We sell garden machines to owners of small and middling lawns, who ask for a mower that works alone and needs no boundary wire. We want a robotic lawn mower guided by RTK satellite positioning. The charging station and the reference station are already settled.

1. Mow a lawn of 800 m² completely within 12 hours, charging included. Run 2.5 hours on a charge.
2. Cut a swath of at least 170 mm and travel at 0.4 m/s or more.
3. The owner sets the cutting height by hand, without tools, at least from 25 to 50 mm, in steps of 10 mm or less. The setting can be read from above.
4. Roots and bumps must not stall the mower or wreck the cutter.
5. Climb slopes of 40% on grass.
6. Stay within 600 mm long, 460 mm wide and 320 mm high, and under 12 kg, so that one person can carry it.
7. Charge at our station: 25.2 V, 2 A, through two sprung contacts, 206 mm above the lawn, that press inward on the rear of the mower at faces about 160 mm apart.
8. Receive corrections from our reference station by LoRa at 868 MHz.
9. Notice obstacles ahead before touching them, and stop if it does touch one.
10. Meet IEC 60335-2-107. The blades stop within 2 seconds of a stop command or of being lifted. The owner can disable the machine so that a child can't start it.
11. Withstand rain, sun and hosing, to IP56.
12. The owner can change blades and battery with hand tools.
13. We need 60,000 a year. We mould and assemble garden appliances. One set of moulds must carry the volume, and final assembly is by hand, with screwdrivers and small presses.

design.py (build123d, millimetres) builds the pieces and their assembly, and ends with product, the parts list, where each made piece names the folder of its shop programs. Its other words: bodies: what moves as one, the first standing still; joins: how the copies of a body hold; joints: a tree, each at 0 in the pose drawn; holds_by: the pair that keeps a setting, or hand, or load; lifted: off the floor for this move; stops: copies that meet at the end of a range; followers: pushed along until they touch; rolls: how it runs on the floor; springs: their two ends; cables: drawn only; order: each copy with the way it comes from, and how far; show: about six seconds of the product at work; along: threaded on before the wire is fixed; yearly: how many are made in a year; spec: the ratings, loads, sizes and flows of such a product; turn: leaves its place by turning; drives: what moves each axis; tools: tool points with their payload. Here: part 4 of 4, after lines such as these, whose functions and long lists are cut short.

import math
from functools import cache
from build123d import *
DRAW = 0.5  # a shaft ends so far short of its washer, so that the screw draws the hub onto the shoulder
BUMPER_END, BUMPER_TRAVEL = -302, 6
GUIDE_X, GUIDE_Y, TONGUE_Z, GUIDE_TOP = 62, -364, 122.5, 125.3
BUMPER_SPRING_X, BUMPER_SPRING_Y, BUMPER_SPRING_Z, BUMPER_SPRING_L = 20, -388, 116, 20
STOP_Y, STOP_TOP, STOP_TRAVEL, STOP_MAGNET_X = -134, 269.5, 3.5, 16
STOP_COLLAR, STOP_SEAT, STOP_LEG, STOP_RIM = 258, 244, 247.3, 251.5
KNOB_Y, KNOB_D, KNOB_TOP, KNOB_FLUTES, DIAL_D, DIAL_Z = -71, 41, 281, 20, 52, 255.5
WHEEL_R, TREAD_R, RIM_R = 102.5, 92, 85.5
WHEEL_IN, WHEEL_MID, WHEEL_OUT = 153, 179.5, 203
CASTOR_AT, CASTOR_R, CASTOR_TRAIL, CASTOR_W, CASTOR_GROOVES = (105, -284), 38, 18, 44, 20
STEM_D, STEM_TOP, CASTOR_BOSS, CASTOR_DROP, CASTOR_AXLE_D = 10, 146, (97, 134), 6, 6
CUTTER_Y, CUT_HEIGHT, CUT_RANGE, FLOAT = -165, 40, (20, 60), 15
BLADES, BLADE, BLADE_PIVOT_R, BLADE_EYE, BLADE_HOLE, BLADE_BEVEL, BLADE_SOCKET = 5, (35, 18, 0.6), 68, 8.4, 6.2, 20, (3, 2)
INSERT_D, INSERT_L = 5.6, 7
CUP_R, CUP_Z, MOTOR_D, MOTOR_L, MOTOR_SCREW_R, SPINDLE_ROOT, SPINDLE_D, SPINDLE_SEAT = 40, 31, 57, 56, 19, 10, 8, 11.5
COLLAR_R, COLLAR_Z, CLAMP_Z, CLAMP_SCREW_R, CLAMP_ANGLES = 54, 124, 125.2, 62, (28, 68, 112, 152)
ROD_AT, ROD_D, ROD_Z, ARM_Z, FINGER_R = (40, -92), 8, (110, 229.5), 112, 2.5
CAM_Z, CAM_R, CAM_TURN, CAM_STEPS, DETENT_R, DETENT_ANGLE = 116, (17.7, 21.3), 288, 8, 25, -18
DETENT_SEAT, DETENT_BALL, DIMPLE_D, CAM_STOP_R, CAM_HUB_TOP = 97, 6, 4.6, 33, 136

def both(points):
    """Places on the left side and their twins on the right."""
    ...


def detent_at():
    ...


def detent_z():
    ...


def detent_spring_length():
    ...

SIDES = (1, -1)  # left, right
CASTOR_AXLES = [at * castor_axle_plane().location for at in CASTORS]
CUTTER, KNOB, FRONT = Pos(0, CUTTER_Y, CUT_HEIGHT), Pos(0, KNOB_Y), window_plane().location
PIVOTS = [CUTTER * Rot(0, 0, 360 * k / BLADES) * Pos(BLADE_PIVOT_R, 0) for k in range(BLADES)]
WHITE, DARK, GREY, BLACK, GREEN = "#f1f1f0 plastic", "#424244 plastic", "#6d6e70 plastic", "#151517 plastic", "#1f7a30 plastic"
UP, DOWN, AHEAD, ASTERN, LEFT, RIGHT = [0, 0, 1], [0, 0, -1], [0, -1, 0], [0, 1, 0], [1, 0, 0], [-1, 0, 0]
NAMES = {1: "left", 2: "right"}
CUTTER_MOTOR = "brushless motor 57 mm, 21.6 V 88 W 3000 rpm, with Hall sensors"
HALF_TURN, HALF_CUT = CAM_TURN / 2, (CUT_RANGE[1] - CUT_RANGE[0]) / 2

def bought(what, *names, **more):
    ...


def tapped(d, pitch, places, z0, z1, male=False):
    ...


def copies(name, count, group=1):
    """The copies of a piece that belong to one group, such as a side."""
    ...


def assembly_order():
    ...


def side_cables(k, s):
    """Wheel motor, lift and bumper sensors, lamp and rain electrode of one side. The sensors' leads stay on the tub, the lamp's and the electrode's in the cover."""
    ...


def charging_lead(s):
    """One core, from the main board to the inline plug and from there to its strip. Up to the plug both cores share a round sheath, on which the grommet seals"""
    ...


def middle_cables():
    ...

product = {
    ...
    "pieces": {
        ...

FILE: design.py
        **bought(CUTTER_MOTOR, "Cutter spindle", grams=25, material="steel", finish="steel", threads=tapped(4, 0.7, [(0, 0)], SPINDLE_SEAT + DRAW, SPINDLE_SEAT + DRAW + 9)),
        **bought("lithium-ion battery pack 21.6 V 6.1 Ah, 6S2P, with protection board, fuse and thermistor", "Battery", grams=900, material="PC-ABS", finish=BLACK),
        **bought("dual-band GNSS patch antenna with amplifier, 3.3 V", "Antenna", grams=85, material="ceramic", finish="#c9b99a plastic"),
        **bought("self-adhesive flat antenna 868 MHz, 40 x 10, with coaxial lead", "Link antenna", grams=1.5, material="PET", finish=BLACK),
        **bought("cover glass 15 x 1, coated", "Lens glass", grams=0.45, material="glass", finish="clear"),
        **bought("thermal gap pad 20 x 24 x 1.5, 3 W/mK", "Gap pad", grams=2, material="silicone", finish="#8fa3b8 rubber"),
        **bought("waterproof speaker 28 mm, 8 ohm 1 W", "Speaker", grams=6, material="steel", finish=BLACK),
        **bought("camera module 2 MP with M12 lens, 3.3 V", "Camera", grams=5, material="glass", finish="#0c0d12 plastic"),
        **bought("vision processor 5 TOPS with memory and regulators in the package, BGA 15 x 15, 3.3 V 2.5 W", "Vision processor", grams=1, material="epoxy", finish=BLACK),
        **bought("self-adhesive vent 29 x 20 mm, backed ePTFE membrane on a polyester ring, 30 l/min at 70 mbar, IP66", "Vent", grams=0.3, material="PET", finish=WHITE),
        **bought("membrane grommet M12 for a 2.2 mm wall, cable 3 to 5, IP67", "Grommet", "Head grommet", grams=0.7, material="rubber EPDM", finish="black rubber"),
        **bought("sealed inline plug and socket, 9 x 32, keyed, IP67, 30 V 4 A", "Inline plug", grams=3, material="PA6-GF30", finish=BLACK),
        **bought("rotary shaft seal 20 x 35 x 7, type AS, nbr", "Wheel seal", grams=7, material="rubber NBR", finish="black rubber"),
        **bought("rotary shaft seal 10 x 22 x 7, type A, nbr", "Spindle seal", grams=4, material="rubber NBR", finish="black rubber"),
        **bought("rotary shaft seal 8 x 22 x 7, type A, nbr", "Shaft seal", grams=4, material="rubber NBR", finish="black rubber"),
        **bought("thin wear sleeve for a lip seal, 20 x 8, hard stainless", "Wear sleeve", grams=1.1, material="stainless spring steel 301", finish="stainless steel"),
        **bought("flanged plain bush 6 x 8 x 6, flange 12, plastic", "Roller bush", grams=0.3, material="acetal (POM)", finish=GREY),
        **bought("headed heat-set insert M4, 8 long, knurled, for a 5.6 hole", "Blade insert", grams=1.1, material="brass C360", finish="brass", threads=tapped(4, 0.7, [(0, 0)], 0, INSERT_L + 1)),
        **bought("flanged plain bush 10 x 12 x 10, flange 18, plastic", "Castor bush", grams=0.7, material="acetal (POM)", finish=GREY),
        **bought("linear ball bush 8 x 15 x 45, long, 431 N", "Guide bush", grams=31, material="bearing steel 100Cr6", finish="steel"),
        **bought("shaft circlip DIN 471 15 x 1, groove 14.3 x 1.1", "Bush circlip", grams=0.72, material="spring steel", finish="blackened steel", flexible=True),
        **bought("hardened and ground stainless shaft 8 h6, cut to length", "Guide rod", grams=47, material="stainless steel 420", finish="stainless steel"),
        **bought("BEARING 6804", "Bearing inner ring", "Bearing outer ring"), **bought("BALL 6", "Detent ball"),
        **bought("ORING 46.5x2.5", "Drive O-ring"), **bought("ORING 4x1.5", "Well O-ring", "Motor O-ring"), **bought("ORING 3x1", "Head O-ring"),
        **bought("large washer ISO7093 M4, 12 x 1", "Hub washer", "Spindle washer", "Guide washer", grams=0.8, material="stainless steel 304", finish="stainless steel"),
        **bought("plain washer 4.3 x 9 x 0.8, magnetic stainless", "Key keeper", grams=0.3, material="stainless steel 430", finish="stainless steel"),
        **bought("DIN6799 8", "Stem clip"), **bought("DIN6799 5", "Axle clip"), **bought("DIN6799 7", "Shaft clip"),
        # every magnet is glued south pole down, which is the way that its Hall switch answers to
        **bought("MAGNET 6x3", "Bumper magnet", "Lift magnet", "Key magnet"), **bought("MAGNET 4x2", "Stop magnet"),
        **bought("TAPPING 3.5x13 A2", "Hatch screw", "Drive screw", "Guard screw", "Lid screw", "Shell screw"),
        **bought("TAPPING 2.9x9.5 A2", "Main board screw", "Hall board screw", "Guide screw", "Antenna screw", "Lamp board screw", "Panel screw", "Keypad screw", "Foot screw", "Vision board screw"),
        **bought("TAPPING 2.9x13 A2", "Spine screw", "Rear foot screw", "Clamp screw", "Tail screw", "Head screw"), **bought("TAPPING 2.2x6.5 A2", "Camera screw"),
        **bought("ISO7045 M3x8 A2 with locking patch", "Gear motor screw", "Disc screw"), **bought("ISO7045 M4x10 A2 with locking patch", "Wheel screw", "Cutter motor screw"),
        **bought("ISO7045 M4x8 A2 with locking patch", "Hub screw", "Spindle screw", "Knob screw"),
    },
    "bodies": {
        "frame": ["Tub-1"],
        **{f"{side} wheel": [*(f"{name}-{k}" for name in ("Gear motor shaft", "Bearing inner ring", "Wheel hub", "Wear sleeve", "Hub washer", "Hub screw", "Wheel", "Tread", "Wheel cap", "Wheel ring")), *copies("Wheel screw", 3, k)] for k, side in NAMES.items()},
        **{f"{side} castor": [f"{name}-{k}" for name in ("Castor fork", "Castor stem", "Stem clip", "Lift magnet", "Castor axle", "Axle clip")] for k, side in NAMES.items()},
        **{f"{side} roller": [*copies("Castor wheel", 2, k), *copies("Roller bush", 2, k), f"Castor tyre-{k}"] for k, side in NAMES.items()},
        "knob": ["Height shaft-1", "Height cam-1", "Shaft clip-1", "Knob-1", "Knob screw-1", "Knob cap-1"],
        "detent": ["Detent ball-1"],
        "carrier": ["Cutter carrier-1", "Cutter motor-1", "Spindle seal-1", "Disc guard-1", *copies("Guide bush", 2), *(copy for name in ("Bush circlip", "Motor O-ring", "Cutter motor screw", "Guard screw") for copy in copies(name, 4))],
        "disc": ["Cutter spindle-1", "Disc hub-1", "Spindle washer-1", "Spindle screw-1", "Blade disc-1", *copies("Disc screw", 3), *copies("Blade insert", BLADES), *copies("Blade screw", BLADES)],
        **{f"blade {k}": [f"Blade-{k}"] for k in range(1, BLADES + 1)},
        "bumper": ["Bumper-1", *copies("Bumper magnet", 2)],
        "stop button": ["Stop button-1", *copies("Stop magnet", 2)],
    },
    "joins": [
        *([f"{side} lamp {what}-1", "Shell-1", "glue"] for side in ("Left", "Right") for what in ("bezel", "lens")),
        ["Gauge window-1", "Spine-1", "glue"], ["Light guide-1", "Keypad board-1", "glue"], ["Camera window-1", "Camera housing-1", "glue"], ["Fill light lens-1", "Camera window-1", "glue"],
        ["Speaker-1", "Lid-1", "glue"], ["Vent-1", "Lid-1", "glue"], ["Vision processor-1", "Vision board-1", "solder"], ["Heat sink-1", "Vision processor-1", "glue"],
        ["Gap pad-1", "Heat sink-1", "glue"], ["Link antenna-1", "Lid-1", "glue"],
        ["Key magnet-1", "Key clip-1", "glue"], ["Key magnet-1", "Key keeper-1", "magnet"], ["Key keeper-1", "Camera housing-1", "glue"], ["Head gasket-1", "Camera foot-1", "glue"],
        ["Knob cap-1", "Knob-1", "snap"], ["Shaft seal-1", "Lid-1", "press"], ["Spindle seal-1", "Cutter carrier-1", "press"],
        *([f"{a}-{k}", b, how] for k in NAMES for a, b, how in (("Side strip", "Tub-1", "stake"), ("Battery pad", "Battery-1", "glue"), ("Charging strip", "Tail cover-1", "glue"), ("Rain electrode", "Spine-1", "press"), ("Camera", "Camera board-1", "solder"),
                                                               ("Bumper magnet", "Bumper-1", "glue"), ("Stop magnet", "Stop button-1", "glue"), ("Lens glass", "Camera window-1", "glue"), ("Guide rod", "Tub-1", "press"))),
        *([f"{a}-{k}", f"{b}-{k}", how] for k in NAMES for a, b, how in (("Bearing outer ring", "Drive housing", "press"), ("Wheel seal", "Drive housing", "press"), ("Wear sleeve", "Wheel hub", "press"),
                                                                      ("Tread", "Wheel", "overmould"), ("Wheel cap", "Wheel", "snap"), ("Wheel ring", "Wheel cap", "weld"), ("Castor fork", "Castor stem", "overmould"), ("Lift magnet", "Castor stem", "glue"))),
        # anaerobic bearing retainer of medium strength (Loctite 641), put into the ring's bore; it keeps the ring from creeping, and cures once the hub screw is tight
        *([f"Bearing inner ring-{k}", f"Wheel hub-{k}", "glue"] for k in NAMES),
        # the welds are ultrasonic; a tyre is stretched onto its wheel
        *([*copies("Castor wheel", 2, k), "weld"] for k in NAMES), *([f"Castor tyre-{k}", half, "press"] for k in NAMES for half in copies("Castor wheel", 2, k)),
        *([bush, "Tub-1", "press"] for bush in copies("Castor bush", 4)), *([bush, half, "press"] for bush, half in zip(copies("Roller bush", 4), copies("Castor wheel", 4))),
        *([insert, "Blade disc-1", "press"] for insert in copies("Blade insert", BLADES)),  # knurled, and melted in with a hot tip
    ],
    "joints": [
        *({"name": f"{side} wheel", "type": "hinge", "on": "frame", "moves": f"{side} wheel", "at": [s * WHEEL_MID, 0, WHEEL_R], "axis": LEFT} for side, s in zip(NAMES.values(), SIDES)),
        # a castor swivels without end, and drops by its own weight when the mower is lifted; on the lawn the mower rests on its collar
        *({"name": f"{side} castor", "type": "turn-slide", "on": "frame", "moves": f"{side} castor", "at": [x, y, CASTOR_BOSS[0]], "axis": UP, "range": {"slide": [-CASTOR_DROP, 0], "turn": [-180, 180]}, "lifted": True, "holds_by": "load"}
          for side, (x, y) in zip(NAMES.values(), both([CASTOR_AT]))),
        *({"name": f"{side} roller", "type": "hinge", "on": f"{side} castor", "moves": f"{side} roller", "at": list(at.position), "axis": LEFT} for side, at in zip(NAMES.values(), CASTOR_AXLES)),
        {"name": "height", "type": "hinge", "on": "frame", "moves": "knob", "at": [0, KNOB_Y, CAM_Z], "axis": UP, "range": [-HALF_TURN, HALF_TURN], "holds_by": ["Detent ball-1", "Height cam-1"]},
        {"name": "detent", "type": "slide", "on": "frame", "moves": "detent", "at": [*detent_at(), detent_z()], "axis": UP, "range": [-1.1, 0]},
        {"name": "float", "type": "slide", "on": "frame", "moves": "carrier", "at": [0, ROD_AT[1], CUT_HEIGHT + ARM_Z], "axis": UP, "range": [-HALF_CUT, HALF_CUT + FLOAT]},
        {"name": "cutter", "type": "hinge", "on": "carrier", "moves": "disc", "at": list(CUTTER.position), "axis": UP},
        *({"name": f"blade {k}", "type": "hinge", "on": "disc", "moves": f"blade {k}", "at": list(at.position), "axis": UP} for k, at in enumerate(PIVOTS, 1)),
        {"name": "bumper", "type": "slide", "on": "frame", "moves": "bumper", "at": [0, GUIDE_Y, TONGUE_Z], "axis": ASTERN, "range": [0, BUMPER_TRAVEL]},
        {"name": "stop", "type": "slide", "on": "frame", "moves": "stop button", "at": [0, STOP_Y, STOP_COLLAR], "axis": DOWN, "range": [0, STOP_TRAVEL]},
    ],
    "stops": [
        *({"joint": f"{side} castor.slide", "at": at, "between": pieces} for k, side in NAMES.items()
          for at, pieces in ((0, [f"Castor stem-{k}", f"Castor bush-{2 * k}"]), (-CASTOR_DROP, [f"Stem clip-{k}", f"Castor bush-{2 * k - 1}"]))),
        *({"joint": "height", "at": at, "between": ["Height cam-1", "Tub-1"]} for at in (-HALF_TURN, HALF_TURN)),
        {"joint": "float", "at": -HALF_CUT, "between": ["Guide bush-1", "Tub-1"]}, {"joint": "float", "at": HALF_CUT + FLOAT, "between": ["Guide bush-1", "Lid-1"]},
        *({"joint": "bumper", "at": at, "between": ["Bumper-1", "Tub-1"]} for at in (0, BUMPER_TRAVEL)),
        {"joint": "stop", "at": 0, "between": ["Stop button-1", "Spine-1"]}, {"joint": "stop", "at": STOP_TRAVEL, "between": ["Stop button-1", "Top panel-1"]},
    ],
    "followers": [{"joint": "float", "between": ["Cutter carrier-1", "Height cam-1"], "toward": -1}, {"joint": "detent", "between": ["Detent ball-1", "Height cam-1"], "toward": 1}],
    "springs": [
        *({"copy": f"Bumper spring-{k}", "from": ["bumper", [s * BUMPER_SPRING_X, BUMPER_SPRING_Y, BUMPER_SPRING_Z]], "to": ["frame", [s * BUMPER_SPRING_X, BUMPER_SPRING_Y + BUMPER_SPRING_L, BUMPER_SPRING_Z]]} for k, s in zip(NAMES, SIDES)),
        {"copy": "Stop spring-1", "from": ["frame", [0, STOP_Y, STOP_SEAT]], "to": ["stop button", [0, STOP_Y, STOP_TOP - 2.2]]},
        {"copy": "Detent spring-1", "from": ["frame", [*detent_at(), DETENT_SEAT]], "to": ["detent", [*detent_at(), DETENT_SEAT + detent_spring_length()]]},
        # the boot is a bellows that follows the carrier, not a spring
        {"copy": "Cutter boot-1", "from": ["frame", [0, CUTTER_Y, COLLAR_Z]], "to": ["carrier", [0, CUTTER_Y, CUT_HEIGHT + CUP_Z]]},
    ],
    "rolls": {"along": AHEAD, "wheels": [*([f"{side} wheel", f"Tread-{k}"] for k, side in NAMES.items()), *([f"{side} roller", f"Castor tyre-{k}"] for k, side in NAMES.items())]},
    "drives": [*({"joint": f"{side} wheel", "by": [f"Gear motor-{k}", f"Gear motor shaft-{k}"], "rated": 3, "peak": 6, "speed": 282} for k, side in NAMES.items()),
               {"joint": "cutter", "by": ["Cutter motor-1", "Cutter spindle-1"], "rated": 0.28, "peak": 0.56, "speed": 18000}],
    "tools": [{"on": "Blade disc-1", "at": list(CUTTER.position), "payload_kg": 0}],

    # Rails: 21.6 V from the pack, 8.5 A with all motors at their rating, behind a 15 A fuse and the main switch; the controller limits the sum to 14 A. The pack's leads are 2.5 mm2, on two Mini-Fit contacts a pole.
    #   5 V 3 A from the main board's step-down converter; 3.3 V from a regulator on the main board and on the vision board.
    # Main switch: a transistor that the power key or the station's voltage turns on and the controller holds; off, no rail is live and the pack gives under 10 uA.
    # Charging: the station, a 25.2 V 2 A charger, feeds the strips; a blocking diode and a bleeder keep them dead off the station, and a second transistor lets the controller end or refuse a charge.
    #   The station itself turns that one on until the controller is awake, so that it feeds the rails and revives a pack whose protection has cut off.
    # Wheel motors (1.4 A, 2.8 A peak): eight cores of 0.2 mm2. Cutter motor (5 A, 10 A peak): three cores of 1 mm2 and five of 0.14, on Mini-Fit contacts of 13 A. Each cable carries the phases and the Hall sensors,
    #   and each motor has three half bridges on the main board, and a pull-up and a filter on each Hall line. The bridges brake by shorting the windings; there is no friction brake and no fan.
    # Stop button: two channels on the keypad board, each high only while its Hall switch has supply and ground and sees no press. With the key's Hall switch on the vision board they gate all nine bridges low
    #   in hardware; the controller reads each channel, and keeps the stop until a key is pressed, or, after switching on or putting back the magnetic key, until the code is entered. Keys, charge lamps, rain electrodes and both lamp boards hang on the keypad board, and it on the keypad cable.
    # Lift and bumper: a Hall board each, with its lead soldered in under the varnish. The bumper's goes through the lift board of its side, and one four-core cable on to the controller, which brakes the motors.
    # Tilt and rate sensor: on the main board. The controller stops the blades when the nose tips down without travel to match, or without a satellite fix,
    #   and stops wheels and blades when the wheels strain or spin while the mower stands still.
    # Cameras and fill light: flat cable to the vision board, which takes 5 V 1 A and a serial line from the head cable. Speaker: twin lead from the amplifier.
    # Antenna: coaxial lead to the RTK receiver. Link antenna: coaxial lead to the LoRa module, which hands the reference station's corrections to that receiver.
    "cables": [*middle_cables(), *(lead for k, s in zip(NAMES, SIDES) for lead in side_cables(k, s) + charging_lead(s))],
    "order": assembly_order(),
    "show": [{"light": True, "seconds": 0.3}, {"move": {"height": HALF_TURN}, "seconds": 0.9}, {"move": {"height": -HALF_TURN / 2}, "seconds": 1.1},
             {"move": {"roll": 450, "cutter": -2160}, "seconds": 2.2, "steady": True}, {"move": {"bumper": BUMPER_TRAVEL}, "seconds": 0.2},
             {"move": {"bumper": 0, "roll": 300, "left castor.turn": 70, "right castor.turn": 70, "cutter": -3240}, "seconds": 1.1}, {"move": {"stop": STOP_TRAVEL}, "seconds": 0.3}],
    "spec": {"size": [525, 413, 281], "grams": 10600, "volts": 21.6, "watts": 50, "ip": 56, "run_hours": 2.5},
}
